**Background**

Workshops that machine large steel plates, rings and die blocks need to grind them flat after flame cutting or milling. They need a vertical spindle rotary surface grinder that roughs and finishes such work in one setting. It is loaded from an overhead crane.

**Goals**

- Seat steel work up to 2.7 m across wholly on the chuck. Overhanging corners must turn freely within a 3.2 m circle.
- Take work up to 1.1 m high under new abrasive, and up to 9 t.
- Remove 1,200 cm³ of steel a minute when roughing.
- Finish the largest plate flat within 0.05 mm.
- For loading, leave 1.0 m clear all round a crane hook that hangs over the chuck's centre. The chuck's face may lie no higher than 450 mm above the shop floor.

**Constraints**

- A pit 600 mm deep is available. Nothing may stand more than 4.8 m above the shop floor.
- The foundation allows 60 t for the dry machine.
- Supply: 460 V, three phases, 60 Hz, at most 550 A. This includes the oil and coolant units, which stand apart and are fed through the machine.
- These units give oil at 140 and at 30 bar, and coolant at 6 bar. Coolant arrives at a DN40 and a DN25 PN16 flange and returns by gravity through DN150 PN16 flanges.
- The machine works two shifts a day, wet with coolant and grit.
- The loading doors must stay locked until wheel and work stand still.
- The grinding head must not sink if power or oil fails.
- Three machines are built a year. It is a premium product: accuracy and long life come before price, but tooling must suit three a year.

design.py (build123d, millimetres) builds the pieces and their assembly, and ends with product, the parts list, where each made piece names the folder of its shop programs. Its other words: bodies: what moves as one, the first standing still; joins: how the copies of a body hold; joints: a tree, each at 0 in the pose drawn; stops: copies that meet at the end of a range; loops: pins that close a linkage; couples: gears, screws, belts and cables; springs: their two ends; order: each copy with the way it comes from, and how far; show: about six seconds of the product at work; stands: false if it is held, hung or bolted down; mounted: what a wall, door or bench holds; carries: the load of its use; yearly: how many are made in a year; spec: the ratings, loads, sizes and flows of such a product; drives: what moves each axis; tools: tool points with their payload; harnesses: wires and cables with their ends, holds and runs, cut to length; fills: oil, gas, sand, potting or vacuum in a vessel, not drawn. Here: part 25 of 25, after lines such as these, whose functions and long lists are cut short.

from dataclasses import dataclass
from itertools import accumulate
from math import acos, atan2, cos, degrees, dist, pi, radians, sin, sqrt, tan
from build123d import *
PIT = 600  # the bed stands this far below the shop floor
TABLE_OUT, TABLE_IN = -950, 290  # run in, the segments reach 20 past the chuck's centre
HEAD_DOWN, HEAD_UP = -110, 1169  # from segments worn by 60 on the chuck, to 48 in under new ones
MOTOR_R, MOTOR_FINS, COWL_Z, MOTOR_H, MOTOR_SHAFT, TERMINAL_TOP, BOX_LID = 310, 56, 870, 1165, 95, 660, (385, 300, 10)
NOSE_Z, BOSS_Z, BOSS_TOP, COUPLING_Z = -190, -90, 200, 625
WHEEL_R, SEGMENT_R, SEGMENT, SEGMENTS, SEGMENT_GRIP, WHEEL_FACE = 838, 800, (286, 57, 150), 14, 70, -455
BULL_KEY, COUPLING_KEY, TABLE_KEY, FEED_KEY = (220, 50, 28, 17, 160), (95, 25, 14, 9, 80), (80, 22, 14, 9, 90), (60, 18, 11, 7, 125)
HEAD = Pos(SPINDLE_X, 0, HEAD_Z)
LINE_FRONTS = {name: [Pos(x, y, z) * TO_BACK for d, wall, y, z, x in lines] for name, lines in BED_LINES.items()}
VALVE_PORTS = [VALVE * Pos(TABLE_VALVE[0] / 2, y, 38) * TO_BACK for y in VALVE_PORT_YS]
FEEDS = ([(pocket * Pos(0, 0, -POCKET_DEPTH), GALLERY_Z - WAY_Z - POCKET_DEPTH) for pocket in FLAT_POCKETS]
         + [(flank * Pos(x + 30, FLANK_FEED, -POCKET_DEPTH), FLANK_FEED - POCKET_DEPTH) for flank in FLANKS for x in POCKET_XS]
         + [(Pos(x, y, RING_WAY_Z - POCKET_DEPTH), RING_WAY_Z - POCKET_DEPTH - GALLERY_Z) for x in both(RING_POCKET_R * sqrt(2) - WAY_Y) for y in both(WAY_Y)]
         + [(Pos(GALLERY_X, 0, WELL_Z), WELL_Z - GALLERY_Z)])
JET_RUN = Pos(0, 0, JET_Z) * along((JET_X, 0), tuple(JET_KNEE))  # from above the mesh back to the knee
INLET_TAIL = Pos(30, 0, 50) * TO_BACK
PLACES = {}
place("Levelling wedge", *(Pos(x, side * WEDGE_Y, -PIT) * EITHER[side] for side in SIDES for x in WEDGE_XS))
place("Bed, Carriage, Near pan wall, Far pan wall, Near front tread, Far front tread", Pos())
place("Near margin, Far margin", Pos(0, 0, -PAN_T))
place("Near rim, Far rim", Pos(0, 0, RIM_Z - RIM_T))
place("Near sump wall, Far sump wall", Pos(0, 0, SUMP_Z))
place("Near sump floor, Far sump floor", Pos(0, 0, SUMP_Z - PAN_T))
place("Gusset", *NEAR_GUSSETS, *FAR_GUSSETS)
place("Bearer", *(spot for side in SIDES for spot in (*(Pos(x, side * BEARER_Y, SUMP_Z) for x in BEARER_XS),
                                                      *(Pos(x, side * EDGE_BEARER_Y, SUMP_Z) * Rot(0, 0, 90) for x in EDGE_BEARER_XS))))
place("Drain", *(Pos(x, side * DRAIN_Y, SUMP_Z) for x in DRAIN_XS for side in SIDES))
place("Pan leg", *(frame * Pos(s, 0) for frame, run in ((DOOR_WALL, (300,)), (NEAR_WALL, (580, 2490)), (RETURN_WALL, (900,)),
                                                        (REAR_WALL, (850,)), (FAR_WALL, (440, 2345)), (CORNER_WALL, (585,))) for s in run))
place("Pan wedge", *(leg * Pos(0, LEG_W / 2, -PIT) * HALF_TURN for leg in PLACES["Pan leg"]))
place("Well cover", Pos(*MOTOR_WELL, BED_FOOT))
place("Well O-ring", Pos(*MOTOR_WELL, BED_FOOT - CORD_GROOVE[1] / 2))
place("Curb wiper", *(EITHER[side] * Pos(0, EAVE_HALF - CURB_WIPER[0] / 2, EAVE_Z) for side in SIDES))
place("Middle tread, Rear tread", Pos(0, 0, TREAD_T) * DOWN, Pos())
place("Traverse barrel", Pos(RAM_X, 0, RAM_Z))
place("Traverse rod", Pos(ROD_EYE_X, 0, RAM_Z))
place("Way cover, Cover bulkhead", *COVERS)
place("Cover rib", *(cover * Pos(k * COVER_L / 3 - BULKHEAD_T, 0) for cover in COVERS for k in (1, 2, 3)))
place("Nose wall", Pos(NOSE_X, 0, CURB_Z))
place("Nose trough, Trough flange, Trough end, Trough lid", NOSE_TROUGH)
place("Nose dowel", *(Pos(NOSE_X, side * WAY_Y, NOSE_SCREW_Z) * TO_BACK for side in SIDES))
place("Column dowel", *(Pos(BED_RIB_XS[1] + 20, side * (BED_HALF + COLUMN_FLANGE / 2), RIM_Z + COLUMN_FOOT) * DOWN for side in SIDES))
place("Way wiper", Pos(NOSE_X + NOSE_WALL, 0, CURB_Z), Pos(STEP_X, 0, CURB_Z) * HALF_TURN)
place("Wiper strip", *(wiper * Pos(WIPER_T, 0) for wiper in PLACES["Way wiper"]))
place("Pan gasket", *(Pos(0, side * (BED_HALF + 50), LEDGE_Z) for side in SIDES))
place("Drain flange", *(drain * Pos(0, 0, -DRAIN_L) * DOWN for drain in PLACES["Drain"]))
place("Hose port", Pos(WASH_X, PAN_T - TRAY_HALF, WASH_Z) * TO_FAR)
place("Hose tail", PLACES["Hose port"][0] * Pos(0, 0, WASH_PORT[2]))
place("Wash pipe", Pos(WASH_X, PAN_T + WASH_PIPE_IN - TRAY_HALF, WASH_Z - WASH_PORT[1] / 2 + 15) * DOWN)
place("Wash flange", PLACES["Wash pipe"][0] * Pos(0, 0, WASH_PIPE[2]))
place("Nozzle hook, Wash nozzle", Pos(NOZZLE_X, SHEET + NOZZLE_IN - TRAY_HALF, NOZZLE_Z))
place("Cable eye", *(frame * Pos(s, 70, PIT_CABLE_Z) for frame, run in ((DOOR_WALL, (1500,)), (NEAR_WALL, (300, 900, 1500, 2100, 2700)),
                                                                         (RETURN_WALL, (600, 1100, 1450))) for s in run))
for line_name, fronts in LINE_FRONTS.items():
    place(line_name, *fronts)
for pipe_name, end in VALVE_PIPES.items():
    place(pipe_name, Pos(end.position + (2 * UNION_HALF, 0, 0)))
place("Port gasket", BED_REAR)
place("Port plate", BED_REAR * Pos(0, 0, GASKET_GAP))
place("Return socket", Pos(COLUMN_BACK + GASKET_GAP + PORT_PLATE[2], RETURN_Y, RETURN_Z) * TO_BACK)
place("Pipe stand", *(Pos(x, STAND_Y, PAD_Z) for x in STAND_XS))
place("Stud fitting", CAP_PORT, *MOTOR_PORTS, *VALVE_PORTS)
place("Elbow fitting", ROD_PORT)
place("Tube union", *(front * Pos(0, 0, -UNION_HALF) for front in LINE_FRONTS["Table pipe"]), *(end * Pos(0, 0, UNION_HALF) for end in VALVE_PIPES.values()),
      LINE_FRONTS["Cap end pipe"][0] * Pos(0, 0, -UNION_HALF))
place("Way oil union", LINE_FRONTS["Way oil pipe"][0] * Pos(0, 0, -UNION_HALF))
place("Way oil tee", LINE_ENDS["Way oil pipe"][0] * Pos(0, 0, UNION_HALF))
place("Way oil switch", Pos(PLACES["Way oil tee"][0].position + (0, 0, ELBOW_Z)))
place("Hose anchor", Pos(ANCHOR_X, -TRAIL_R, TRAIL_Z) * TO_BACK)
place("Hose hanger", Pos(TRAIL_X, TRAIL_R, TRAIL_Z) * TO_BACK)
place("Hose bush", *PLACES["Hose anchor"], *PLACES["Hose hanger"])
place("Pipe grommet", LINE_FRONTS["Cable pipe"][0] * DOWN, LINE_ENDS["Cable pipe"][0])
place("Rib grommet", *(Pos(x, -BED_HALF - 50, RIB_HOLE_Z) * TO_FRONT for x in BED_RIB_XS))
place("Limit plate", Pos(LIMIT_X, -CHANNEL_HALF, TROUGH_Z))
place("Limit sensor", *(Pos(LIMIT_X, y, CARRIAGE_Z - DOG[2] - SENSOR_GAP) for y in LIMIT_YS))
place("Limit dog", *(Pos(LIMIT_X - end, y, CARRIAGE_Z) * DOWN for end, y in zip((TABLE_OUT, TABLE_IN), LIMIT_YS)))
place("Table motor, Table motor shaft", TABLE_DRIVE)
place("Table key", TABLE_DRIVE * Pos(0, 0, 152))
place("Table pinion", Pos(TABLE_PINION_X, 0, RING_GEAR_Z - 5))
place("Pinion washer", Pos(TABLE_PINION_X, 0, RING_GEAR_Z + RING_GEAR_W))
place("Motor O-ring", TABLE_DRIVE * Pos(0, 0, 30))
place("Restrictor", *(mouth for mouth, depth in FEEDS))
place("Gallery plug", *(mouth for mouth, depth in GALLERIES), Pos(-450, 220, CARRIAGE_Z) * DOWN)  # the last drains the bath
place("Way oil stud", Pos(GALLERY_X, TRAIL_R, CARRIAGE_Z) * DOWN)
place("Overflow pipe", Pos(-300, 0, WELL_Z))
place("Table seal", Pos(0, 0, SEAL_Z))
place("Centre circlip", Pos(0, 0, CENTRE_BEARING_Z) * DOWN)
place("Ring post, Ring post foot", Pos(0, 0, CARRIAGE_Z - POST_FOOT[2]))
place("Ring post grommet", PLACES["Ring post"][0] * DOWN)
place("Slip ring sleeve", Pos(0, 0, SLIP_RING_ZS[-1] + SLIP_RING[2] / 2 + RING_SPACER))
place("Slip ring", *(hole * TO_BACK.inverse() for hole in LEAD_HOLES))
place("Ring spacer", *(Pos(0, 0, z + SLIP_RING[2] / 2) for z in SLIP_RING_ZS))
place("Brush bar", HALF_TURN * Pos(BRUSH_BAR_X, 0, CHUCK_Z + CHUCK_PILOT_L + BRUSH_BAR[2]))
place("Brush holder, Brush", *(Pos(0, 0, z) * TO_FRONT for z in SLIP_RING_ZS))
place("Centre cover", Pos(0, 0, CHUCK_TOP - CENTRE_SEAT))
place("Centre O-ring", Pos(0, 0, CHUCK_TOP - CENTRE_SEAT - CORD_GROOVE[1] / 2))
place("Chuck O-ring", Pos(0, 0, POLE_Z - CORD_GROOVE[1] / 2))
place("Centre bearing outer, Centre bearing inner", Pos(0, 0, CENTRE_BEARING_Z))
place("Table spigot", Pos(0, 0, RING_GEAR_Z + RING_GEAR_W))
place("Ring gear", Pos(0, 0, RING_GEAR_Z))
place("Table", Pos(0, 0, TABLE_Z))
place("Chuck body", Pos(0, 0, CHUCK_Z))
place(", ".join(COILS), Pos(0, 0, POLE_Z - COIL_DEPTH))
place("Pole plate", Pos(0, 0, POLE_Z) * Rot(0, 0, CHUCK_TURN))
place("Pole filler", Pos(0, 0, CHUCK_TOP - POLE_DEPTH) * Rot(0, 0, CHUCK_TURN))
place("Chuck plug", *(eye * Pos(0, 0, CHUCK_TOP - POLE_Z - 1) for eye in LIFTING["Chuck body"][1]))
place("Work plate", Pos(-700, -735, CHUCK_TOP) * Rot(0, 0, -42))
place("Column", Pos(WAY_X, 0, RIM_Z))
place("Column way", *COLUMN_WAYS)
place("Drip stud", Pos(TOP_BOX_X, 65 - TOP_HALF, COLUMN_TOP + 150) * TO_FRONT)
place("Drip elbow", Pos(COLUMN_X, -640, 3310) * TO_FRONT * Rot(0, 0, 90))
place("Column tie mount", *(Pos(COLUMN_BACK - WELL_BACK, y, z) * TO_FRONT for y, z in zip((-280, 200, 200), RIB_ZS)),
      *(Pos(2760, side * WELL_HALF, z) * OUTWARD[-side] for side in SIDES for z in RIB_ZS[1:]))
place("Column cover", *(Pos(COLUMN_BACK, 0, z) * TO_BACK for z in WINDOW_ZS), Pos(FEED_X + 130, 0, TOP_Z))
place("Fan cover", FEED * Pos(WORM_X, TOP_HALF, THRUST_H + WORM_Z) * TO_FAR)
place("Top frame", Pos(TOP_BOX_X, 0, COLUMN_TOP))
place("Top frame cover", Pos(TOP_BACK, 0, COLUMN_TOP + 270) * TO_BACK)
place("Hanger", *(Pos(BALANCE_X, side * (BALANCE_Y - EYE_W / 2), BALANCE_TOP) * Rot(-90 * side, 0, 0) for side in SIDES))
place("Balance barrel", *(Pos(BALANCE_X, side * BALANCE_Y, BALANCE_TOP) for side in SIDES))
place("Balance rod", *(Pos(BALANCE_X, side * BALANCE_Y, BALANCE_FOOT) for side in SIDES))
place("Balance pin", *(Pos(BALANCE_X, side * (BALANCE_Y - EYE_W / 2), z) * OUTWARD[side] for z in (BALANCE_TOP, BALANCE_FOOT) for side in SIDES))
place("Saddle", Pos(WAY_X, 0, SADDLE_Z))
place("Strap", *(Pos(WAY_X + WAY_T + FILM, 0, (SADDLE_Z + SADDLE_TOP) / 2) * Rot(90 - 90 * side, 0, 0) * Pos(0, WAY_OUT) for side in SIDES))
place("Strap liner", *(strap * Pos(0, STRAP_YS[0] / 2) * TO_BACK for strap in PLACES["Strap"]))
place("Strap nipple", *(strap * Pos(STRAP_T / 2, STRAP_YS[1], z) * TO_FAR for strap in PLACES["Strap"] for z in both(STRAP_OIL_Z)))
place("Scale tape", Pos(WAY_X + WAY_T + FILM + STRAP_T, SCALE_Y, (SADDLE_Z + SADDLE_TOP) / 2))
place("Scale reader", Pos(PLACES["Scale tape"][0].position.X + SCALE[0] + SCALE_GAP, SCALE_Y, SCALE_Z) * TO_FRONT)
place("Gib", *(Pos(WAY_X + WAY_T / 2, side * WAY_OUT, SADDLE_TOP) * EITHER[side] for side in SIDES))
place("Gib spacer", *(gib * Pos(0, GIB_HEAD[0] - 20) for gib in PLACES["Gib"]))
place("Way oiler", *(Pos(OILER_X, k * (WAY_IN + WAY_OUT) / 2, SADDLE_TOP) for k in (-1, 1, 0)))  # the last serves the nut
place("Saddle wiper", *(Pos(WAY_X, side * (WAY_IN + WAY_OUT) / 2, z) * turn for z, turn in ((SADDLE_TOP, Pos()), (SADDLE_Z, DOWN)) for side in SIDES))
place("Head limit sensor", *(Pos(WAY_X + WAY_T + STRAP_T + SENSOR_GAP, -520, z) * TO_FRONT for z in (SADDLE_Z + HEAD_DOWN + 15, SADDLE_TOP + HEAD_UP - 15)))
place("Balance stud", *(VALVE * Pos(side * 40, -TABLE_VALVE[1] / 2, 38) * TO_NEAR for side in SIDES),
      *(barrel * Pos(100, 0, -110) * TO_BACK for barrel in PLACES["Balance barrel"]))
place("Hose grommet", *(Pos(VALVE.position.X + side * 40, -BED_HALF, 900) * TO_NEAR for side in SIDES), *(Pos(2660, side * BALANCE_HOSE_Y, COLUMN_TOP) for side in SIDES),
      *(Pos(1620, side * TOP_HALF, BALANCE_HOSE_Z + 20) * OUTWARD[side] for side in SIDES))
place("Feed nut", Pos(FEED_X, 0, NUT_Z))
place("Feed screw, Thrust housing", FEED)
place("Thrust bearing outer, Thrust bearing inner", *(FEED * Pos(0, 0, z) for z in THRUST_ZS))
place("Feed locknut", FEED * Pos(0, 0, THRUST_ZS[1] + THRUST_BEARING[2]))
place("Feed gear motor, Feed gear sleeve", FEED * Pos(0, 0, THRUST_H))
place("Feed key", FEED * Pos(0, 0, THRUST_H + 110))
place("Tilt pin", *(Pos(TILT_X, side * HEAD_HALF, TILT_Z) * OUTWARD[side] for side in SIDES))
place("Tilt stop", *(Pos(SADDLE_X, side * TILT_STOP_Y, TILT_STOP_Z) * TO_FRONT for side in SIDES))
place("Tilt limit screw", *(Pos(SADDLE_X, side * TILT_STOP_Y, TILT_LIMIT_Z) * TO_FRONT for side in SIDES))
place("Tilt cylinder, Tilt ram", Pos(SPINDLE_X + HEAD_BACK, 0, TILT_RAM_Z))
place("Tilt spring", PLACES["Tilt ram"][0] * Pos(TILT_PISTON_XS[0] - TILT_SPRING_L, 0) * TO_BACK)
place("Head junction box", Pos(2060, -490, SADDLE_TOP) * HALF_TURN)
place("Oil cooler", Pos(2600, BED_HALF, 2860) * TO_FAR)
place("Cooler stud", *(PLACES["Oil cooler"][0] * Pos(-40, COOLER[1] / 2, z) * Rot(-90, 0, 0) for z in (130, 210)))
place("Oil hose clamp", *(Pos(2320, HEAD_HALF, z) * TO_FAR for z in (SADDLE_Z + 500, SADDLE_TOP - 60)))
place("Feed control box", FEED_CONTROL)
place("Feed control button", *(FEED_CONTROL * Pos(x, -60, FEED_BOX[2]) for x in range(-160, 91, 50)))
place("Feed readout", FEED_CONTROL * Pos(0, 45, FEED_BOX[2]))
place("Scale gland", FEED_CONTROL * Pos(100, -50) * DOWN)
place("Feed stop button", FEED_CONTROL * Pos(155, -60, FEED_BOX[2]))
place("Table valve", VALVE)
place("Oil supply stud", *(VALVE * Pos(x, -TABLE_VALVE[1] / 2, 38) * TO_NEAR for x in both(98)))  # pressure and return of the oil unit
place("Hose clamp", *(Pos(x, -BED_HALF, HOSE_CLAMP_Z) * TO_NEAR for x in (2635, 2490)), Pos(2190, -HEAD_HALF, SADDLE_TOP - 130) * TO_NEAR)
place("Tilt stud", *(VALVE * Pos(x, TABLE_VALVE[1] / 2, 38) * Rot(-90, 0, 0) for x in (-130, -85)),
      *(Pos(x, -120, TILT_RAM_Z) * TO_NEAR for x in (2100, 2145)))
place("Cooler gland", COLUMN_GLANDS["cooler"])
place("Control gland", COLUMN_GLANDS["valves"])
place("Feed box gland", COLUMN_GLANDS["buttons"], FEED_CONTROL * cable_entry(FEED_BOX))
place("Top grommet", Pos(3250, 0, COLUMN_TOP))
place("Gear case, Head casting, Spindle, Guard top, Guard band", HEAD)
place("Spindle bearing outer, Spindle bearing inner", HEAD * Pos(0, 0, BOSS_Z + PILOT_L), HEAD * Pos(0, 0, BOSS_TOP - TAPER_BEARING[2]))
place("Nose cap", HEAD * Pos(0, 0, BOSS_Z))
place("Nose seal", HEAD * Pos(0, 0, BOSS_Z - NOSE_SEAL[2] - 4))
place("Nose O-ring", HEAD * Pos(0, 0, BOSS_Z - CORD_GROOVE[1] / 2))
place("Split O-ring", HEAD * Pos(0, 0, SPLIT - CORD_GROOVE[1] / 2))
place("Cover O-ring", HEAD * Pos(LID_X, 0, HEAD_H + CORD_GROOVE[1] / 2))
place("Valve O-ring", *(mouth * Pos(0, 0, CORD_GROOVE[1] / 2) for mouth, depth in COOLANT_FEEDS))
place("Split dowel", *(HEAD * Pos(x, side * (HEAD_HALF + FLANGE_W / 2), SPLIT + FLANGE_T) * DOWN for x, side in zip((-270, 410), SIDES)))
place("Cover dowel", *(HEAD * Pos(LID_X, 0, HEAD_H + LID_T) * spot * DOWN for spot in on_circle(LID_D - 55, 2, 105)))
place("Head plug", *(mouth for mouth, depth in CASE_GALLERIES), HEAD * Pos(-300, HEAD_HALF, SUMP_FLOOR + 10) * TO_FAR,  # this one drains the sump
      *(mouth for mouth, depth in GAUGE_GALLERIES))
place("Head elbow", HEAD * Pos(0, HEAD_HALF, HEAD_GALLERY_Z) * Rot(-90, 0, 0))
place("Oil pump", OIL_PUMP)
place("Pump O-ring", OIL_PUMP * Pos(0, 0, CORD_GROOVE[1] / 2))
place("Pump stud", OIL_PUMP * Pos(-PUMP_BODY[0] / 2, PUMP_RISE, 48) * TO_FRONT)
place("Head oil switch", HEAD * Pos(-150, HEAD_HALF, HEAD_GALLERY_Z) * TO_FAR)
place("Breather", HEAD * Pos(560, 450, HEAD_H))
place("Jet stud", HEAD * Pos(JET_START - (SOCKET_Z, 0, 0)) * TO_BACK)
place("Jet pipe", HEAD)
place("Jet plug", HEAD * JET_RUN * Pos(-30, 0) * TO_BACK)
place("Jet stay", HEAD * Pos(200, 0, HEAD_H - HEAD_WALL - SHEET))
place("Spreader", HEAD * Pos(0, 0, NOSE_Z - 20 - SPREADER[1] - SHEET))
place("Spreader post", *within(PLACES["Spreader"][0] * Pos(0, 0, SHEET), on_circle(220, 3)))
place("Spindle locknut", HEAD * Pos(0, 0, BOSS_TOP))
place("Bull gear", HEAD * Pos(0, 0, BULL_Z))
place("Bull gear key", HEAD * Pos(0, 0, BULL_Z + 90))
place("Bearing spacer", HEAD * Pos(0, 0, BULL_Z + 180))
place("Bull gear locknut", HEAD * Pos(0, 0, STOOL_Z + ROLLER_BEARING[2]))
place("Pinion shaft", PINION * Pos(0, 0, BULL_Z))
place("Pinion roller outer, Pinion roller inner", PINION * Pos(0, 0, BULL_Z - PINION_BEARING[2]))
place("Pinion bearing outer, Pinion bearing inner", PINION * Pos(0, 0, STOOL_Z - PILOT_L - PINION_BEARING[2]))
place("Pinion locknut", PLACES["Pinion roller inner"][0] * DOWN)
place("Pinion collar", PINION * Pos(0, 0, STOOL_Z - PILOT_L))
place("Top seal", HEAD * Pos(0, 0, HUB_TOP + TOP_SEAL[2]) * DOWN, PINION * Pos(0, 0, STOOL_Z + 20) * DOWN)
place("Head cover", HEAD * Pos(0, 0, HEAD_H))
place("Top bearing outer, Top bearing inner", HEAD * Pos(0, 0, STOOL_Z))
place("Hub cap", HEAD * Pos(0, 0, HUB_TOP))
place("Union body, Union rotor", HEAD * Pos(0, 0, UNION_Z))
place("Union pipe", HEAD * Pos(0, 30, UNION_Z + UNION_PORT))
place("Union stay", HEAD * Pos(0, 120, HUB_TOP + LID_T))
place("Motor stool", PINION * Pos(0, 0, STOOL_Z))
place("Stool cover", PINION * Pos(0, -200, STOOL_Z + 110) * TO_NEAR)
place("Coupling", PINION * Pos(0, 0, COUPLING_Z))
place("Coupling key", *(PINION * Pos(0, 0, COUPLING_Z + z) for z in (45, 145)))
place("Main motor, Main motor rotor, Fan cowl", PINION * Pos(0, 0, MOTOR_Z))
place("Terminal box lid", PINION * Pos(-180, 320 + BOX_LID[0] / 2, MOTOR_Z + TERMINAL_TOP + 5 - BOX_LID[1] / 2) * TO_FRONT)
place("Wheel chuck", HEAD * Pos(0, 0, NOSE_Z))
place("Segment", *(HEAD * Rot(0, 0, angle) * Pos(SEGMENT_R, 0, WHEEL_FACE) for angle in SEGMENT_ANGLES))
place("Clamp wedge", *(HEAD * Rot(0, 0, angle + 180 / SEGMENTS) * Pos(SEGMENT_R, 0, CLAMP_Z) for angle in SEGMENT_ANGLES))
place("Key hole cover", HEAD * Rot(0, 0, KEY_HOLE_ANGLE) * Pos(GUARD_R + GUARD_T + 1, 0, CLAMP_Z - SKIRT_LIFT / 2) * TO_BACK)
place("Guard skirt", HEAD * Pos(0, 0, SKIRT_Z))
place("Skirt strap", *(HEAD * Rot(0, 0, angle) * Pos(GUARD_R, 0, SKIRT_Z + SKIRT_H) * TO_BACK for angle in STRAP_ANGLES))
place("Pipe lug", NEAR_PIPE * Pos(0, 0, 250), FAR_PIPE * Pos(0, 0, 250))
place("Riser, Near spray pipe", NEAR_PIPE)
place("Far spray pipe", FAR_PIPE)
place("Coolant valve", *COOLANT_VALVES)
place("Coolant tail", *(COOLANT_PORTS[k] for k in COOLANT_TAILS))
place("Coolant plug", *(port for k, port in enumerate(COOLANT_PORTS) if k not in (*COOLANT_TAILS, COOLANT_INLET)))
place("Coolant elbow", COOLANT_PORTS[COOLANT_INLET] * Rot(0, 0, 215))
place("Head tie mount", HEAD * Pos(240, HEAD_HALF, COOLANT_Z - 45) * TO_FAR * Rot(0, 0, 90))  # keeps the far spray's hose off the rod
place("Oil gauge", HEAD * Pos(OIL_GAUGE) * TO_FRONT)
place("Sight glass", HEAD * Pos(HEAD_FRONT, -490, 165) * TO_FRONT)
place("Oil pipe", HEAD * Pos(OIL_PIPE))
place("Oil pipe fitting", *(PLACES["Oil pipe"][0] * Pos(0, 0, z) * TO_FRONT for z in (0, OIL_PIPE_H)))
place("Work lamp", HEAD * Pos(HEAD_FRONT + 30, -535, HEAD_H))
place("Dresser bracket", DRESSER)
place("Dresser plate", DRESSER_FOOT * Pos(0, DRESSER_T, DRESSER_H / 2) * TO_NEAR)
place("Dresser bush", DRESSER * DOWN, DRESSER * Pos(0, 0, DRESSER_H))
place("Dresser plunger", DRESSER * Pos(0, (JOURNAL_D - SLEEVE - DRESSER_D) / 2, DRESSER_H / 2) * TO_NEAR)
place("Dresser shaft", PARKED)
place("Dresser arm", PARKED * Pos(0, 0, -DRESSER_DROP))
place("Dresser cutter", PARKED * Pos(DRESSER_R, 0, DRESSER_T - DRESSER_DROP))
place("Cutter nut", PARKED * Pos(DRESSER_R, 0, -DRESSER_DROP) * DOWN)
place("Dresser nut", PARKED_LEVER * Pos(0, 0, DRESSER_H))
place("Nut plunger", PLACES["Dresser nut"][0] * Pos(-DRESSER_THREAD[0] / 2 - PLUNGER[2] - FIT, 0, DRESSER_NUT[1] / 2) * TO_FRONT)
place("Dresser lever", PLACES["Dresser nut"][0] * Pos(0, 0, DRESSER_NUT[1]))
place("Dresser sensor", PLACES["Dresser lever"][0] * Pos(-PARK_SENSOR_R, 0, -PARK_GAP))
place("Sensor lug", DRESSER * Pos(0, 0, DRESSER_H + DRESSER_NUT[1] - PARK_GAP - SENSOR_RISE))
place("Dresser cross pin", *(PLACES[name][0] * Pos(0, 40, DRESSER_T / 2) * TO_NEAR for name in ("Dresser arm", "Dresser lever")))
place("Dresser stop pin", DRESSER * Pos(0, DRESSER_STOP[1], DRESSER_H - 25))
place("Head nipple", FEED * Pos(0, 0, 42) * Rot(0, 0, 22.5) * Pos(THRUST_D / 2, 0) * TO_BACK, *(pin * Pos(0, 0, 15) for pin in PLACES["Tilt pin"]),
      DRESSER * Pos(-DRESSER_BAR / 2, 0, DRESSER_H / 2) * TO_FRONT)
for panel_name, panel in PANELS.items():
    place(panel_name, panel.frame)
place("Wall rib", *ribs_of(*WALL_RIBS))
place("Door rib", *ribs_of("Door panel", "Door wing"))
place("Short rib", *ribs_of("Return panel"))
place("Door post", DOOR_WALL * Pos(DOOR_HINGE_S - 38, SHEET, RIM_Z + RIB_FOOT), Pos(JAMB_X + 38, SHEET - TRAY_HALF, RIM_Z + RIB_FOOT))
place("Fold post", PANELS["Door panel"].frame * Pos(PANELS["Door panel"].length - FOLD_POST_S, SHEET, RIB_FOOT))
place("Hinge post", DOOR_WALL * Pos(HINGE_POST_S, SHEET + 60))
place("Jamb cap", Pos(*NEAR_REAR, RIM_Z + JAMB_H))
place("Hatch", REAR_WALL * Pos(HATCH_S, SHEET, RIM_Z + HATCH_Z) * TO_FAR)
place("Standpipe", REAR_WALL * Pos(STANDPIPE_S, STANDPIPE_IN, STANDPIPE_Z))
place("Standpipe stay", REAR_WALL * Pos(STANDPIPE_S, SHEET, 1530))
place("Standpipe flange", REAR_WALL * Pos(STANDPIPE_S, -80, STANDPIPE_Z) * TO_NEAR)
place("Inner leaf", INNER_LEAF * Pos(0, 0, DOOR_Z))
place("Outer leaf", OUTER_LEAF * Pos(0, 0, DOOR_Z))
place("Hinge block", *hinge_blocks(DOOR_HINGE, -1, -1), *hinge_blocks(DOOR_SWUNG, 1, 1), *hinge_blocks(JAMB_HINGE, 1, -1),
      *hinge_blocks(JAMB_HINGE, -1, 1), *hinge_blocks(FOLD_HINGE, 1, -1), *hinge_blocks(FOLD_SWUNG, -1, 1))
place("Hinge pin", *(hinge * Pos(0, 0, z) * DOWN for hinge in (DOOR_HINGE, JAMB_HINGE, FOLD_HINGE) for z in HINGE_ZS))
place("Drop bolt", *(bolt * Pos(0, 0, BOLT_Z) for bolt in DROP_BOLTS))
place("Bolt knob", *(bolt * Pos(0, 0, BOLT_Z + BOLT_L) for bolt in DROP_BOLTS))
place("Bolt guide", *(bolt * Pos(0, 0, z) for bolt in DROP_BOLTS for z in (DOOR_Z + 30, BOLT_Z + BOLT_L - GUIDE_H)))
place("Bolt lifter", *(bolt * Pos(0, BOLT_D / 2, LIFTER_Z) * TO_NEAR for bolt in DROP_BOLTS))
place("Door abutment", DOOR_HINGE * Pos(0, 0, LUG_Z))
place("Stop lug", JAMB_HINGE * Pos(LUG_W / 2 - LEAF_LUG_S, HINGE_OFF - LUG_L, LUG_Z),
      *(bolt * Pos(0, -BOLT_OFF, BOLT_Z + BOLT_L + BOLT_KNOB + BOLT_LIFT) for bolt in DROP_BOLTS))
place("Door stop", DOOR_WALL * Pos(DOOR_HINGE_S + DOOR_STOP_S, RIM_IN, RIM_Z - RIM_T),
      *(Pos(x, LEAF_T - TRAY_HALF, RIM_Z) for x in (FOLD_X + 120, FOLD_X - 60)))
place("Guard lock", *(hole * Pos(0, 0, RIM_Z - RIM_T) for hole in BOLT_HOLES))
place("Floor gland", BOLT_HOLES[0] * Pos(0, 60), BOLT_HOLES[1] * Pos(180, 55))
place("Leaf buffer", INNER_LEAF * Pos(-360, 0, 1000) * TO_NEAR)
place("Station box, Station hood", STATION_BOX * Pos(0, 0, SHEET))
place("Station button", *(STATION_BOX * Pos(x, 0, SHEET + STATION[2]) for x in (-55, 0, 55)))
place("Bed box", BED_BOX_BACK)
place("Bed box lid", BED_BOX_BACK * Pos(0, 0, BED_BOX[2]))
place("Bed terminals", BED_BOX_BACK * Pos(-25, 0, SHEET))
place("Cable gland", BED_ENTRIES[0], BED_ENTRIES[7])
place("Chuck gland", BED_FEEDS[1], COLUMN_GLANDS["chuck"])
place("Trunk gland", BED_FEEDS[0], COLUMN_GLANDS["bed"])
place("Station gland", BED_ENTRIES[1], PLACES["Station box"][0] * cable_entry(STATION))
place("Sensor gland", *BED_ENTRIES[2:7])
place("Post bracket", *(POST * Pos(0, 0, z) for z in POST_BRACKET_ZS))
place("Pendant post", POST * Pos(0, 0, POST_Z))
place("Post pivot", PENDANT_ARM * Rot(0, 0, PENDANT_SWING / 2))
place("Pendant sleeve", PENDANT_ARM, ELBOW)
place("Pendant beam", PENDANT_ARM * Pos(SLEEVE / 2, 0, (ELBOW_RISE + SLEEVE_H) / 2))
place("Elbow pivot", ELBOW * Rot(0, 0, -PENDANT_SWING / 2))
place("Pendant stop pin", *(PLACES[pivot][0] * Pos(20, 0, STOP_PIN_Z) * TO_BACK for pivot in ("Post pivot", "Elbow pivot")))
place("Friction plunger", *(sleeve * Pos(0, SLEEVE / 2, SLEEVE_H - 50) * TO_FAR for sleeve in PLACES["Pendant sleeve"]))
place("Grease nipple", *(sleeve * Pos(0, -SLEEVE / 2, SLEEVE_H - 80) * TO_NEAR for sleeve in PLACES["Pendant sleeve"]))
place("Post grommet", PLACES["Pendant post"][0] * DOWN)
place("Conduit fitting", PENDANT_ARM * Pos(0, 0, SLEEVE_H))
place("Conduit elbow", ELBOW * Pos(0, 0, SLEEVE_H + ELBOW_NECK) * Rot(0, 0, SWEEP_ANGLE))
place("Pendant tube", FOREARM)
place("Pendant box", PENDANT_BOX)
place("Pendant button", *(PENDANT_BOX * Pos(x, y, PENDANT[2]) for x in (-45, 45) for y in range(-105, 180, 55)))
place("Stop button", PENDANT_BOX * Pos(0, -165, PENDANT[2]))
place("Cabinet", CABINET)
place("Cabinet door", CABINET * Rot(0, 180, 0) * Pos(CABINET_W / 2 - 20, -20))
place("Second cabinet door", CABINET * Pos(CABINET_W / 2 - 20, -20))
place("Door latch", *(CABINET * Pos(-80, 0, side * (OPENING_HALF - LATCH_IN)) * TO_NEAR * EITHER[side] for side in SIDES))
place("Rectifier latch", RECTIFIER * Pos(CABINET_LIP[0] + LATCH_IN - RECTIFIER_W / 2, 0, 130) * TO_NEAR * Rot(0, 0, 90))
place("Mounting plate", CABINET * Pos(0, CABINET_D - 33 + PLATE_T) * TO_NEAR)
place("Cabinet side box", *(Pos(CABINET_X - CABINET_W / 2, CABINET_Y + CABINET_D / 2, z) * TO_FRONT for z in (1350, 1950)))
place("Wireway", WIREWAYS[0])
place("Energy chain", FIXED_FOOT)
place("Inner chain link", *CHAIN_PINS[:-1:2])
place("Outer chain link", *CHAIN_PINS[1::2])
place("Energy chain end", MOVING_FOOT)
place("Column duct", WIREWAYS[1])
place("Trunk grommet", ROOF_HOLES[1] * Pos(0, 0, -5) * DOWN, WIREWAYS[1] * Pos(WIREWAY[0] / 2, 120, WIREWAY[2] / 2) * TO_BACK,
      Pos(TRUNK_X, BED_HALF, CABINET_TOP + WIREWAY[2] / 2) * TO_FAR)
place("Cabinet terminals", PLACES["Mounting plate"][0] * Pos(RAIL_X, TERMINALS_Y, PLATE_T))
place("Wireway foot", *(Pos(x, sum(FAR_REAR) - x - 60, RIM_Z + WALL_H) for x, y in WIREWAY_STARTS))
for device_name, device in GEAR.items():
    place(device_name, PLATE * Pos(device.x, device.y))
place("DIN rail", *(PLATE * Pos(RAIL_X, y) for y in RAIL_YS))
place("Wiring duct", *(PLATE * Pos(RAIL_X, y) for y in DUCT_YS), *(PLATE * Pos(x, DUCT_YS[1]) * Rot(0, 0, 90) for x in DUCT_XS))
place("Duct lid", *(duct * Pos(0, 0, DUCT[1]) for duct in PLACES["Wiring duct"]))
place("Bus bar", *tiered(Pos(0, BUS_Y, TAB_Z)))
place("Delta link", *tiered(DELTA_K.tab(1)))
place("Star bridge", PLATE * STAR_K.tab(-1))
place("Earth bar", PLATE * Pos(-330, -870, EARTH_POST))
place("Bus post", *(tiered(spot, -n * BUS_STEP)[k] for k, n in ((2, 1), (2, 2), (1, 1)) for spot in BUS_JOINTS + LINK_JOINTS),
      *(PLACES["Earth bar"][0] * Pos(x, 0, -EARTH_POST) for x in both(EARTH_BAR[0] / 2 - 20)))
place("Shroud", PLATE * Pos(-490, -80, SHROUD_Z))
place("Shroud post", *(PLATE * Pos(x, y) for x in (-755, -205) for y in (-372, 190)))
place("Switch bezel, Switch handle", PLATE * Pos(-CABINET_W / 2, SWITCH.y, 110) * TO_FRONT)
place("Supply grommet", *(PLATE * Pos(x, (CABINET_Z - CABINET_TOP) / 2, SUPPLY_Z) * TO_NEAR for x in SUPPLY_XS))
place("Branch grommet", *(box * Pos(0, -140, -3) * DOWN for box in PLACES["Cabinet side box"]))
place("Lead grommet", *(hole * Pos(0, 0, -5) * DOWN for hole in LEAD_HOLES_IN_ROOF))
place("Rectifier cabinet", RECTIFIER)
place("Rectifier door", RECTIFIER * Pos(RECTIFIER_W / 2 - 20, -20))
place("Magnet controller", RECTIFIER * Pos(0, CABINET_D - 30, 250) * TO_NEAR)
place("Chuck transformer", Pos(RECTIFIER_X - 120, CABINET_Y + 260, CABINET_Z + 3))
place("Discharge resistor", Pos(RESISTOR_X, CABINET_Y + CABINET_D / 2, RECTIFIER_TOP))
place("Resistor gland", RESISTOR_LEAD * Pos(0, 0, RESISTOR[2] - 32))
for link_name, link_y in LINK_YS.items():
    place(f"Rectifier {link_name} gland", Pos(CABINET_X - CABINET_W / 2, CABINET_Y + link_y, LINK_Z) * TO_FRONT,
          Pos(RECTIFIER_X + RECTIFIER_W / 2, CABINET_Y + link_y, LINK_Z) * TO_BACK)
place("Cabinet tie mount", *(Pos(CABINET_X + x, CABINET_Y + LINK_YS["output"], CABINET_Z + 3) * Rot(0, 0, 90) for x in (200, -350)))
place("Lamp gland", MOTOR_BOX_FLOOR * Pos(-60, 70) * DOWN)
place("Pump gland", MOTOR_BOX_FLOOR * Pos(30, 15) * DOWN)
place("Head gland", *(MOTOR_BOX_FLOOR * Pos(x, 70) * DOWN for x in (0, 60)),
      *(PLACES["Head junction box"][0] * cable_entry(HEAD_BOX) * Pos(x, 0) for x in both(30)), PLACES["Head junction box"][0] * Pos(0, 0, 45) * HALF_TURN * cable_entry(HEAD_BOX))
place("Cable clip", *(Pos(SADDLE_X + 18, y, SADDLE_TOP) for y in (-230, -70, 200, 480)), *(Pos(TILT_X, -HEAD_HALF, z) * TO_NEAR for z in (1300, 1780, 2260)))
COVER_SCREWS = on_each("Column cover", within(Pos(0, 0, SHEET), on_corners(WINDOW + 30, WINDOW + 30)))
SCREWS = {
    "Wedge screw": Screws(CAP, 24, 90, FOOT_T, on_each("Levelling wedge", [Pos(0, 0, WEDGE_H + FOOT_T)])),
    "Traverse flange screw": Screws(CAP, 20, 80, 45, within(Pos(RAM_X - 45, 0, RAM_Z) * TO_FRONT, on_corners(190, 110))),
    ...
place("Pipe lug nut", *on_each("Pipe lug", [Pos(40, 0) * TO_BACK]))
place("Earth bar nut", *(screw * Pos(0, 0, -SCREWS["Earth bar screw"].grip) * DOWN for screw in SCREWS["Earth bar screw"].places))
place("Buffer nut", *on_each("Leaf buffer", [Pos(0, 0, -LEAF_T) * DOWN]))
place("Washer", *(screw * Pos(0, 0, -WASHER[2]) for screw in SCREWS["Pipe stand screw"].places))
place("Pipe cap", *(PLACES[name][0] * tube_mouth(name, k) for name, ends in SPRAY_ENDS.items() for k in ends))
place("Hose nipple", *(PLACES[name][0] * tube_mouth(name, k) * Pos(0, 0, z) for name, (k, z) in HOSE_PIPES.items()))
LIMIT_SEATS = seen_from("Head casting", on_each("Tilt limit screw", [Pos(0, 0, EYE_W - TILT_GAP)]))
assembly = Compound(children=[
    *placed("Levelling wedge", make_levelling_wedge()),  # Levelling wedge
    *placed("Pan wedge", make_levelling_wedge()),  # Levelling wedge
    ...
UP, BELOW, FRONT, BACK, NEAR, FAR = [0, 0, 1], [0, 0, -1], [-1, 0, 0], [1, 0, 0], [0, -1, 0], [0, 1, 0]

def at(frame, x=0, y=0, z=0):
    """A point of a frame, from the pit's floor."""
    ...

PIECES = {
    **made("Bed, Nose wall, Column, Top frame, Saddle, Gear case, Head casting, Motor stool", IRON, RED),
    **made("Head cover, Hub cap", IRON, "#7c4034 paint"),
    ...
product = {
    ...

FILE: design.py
    "spec": {
        "grams": 50_000_000, "volts": 460, "watts": 260_000, "size": [None, None, 4330 + PIT],
        "mates": [["Coupling-1", f"keyed hub {MOTOR_SHAFT}"], ["Table pinion-1", f"keyed hub {TABLE_KEY[0]}"], ["Feed screw-1", f"keyed shaft {FEED_KEY[0]}"],
                  ["Pendant box-1", "30 hole"], ["Standpipe flange-1", "PN16 flange 40"], ["Drain flange-1", "PN16 flange 150"],
                  ["Wash flange-1", "PN16 flange 25"], ["Hose port-1", "G3/4 port"], ["Limit plate-1", "sensor bracket M18"]],
        "work": [{"drive": "downfeed", "by": "motor", "out": "downfeed", "travel": HEAD_UP - HEAD_DOWN, "newtons": 30000, "rated": 170000},
                 {"drive": "traverse", "by": "fluid", "out": "traverse", "travel": TABLE_IN - TABLE_OUT, "newtons": 9000, "rated": 37000}],
        "loads": [{"on": "Wheel chuck-1", "newtons": 30000, "way": UP, "at": at(HEAD, -SEGMENT_R, 0, WHEEL_FACE + SEGMENT[2])},
                  {"joint": "spindle", "newton_metres": 7000}, {"joint": "table", "newton_metres": 11800}],
        "flows": [{"of": "water", "bar": 6, "in": at(PLACES["Union pipe"][0], 140, 620), "out": at(HEAD, z=NOSE_Z), "bore": 25},
                  {"of": "water", "bar": 6, "in": at(PLACES["Wash flange"][0], z=-10), "out": at(PLACES["Hose tail"][0], z=35), "bore": 18},
                  {"of": "oil", "bar": 30, "in": at(PLACES["Way oil stud"][0], z=10), "out": at(FEEDS[0][0], z=-30), "bore": 6},
                  {"of": "oil", "bar": 140, "in": at(VALVE_PORTS[0], z=10), "out": at(LINE_FRONTS["Table pipe"][0], z=10), "bore": 14},
                  {"of": "oil", "bar": 3, "in": at(PLACES["Head elbow"][0], z=10), "out": at(HEAD * JET_RUN), "bore": 8},
                  {"of": "water", "bar": 6, "in": at(PLACES["Coolant elbow"][0] * INLET_TAIL, z=35), "out": at(PLACES["Coolant tail"][0], z=35), "bore": 25}],
    },
}
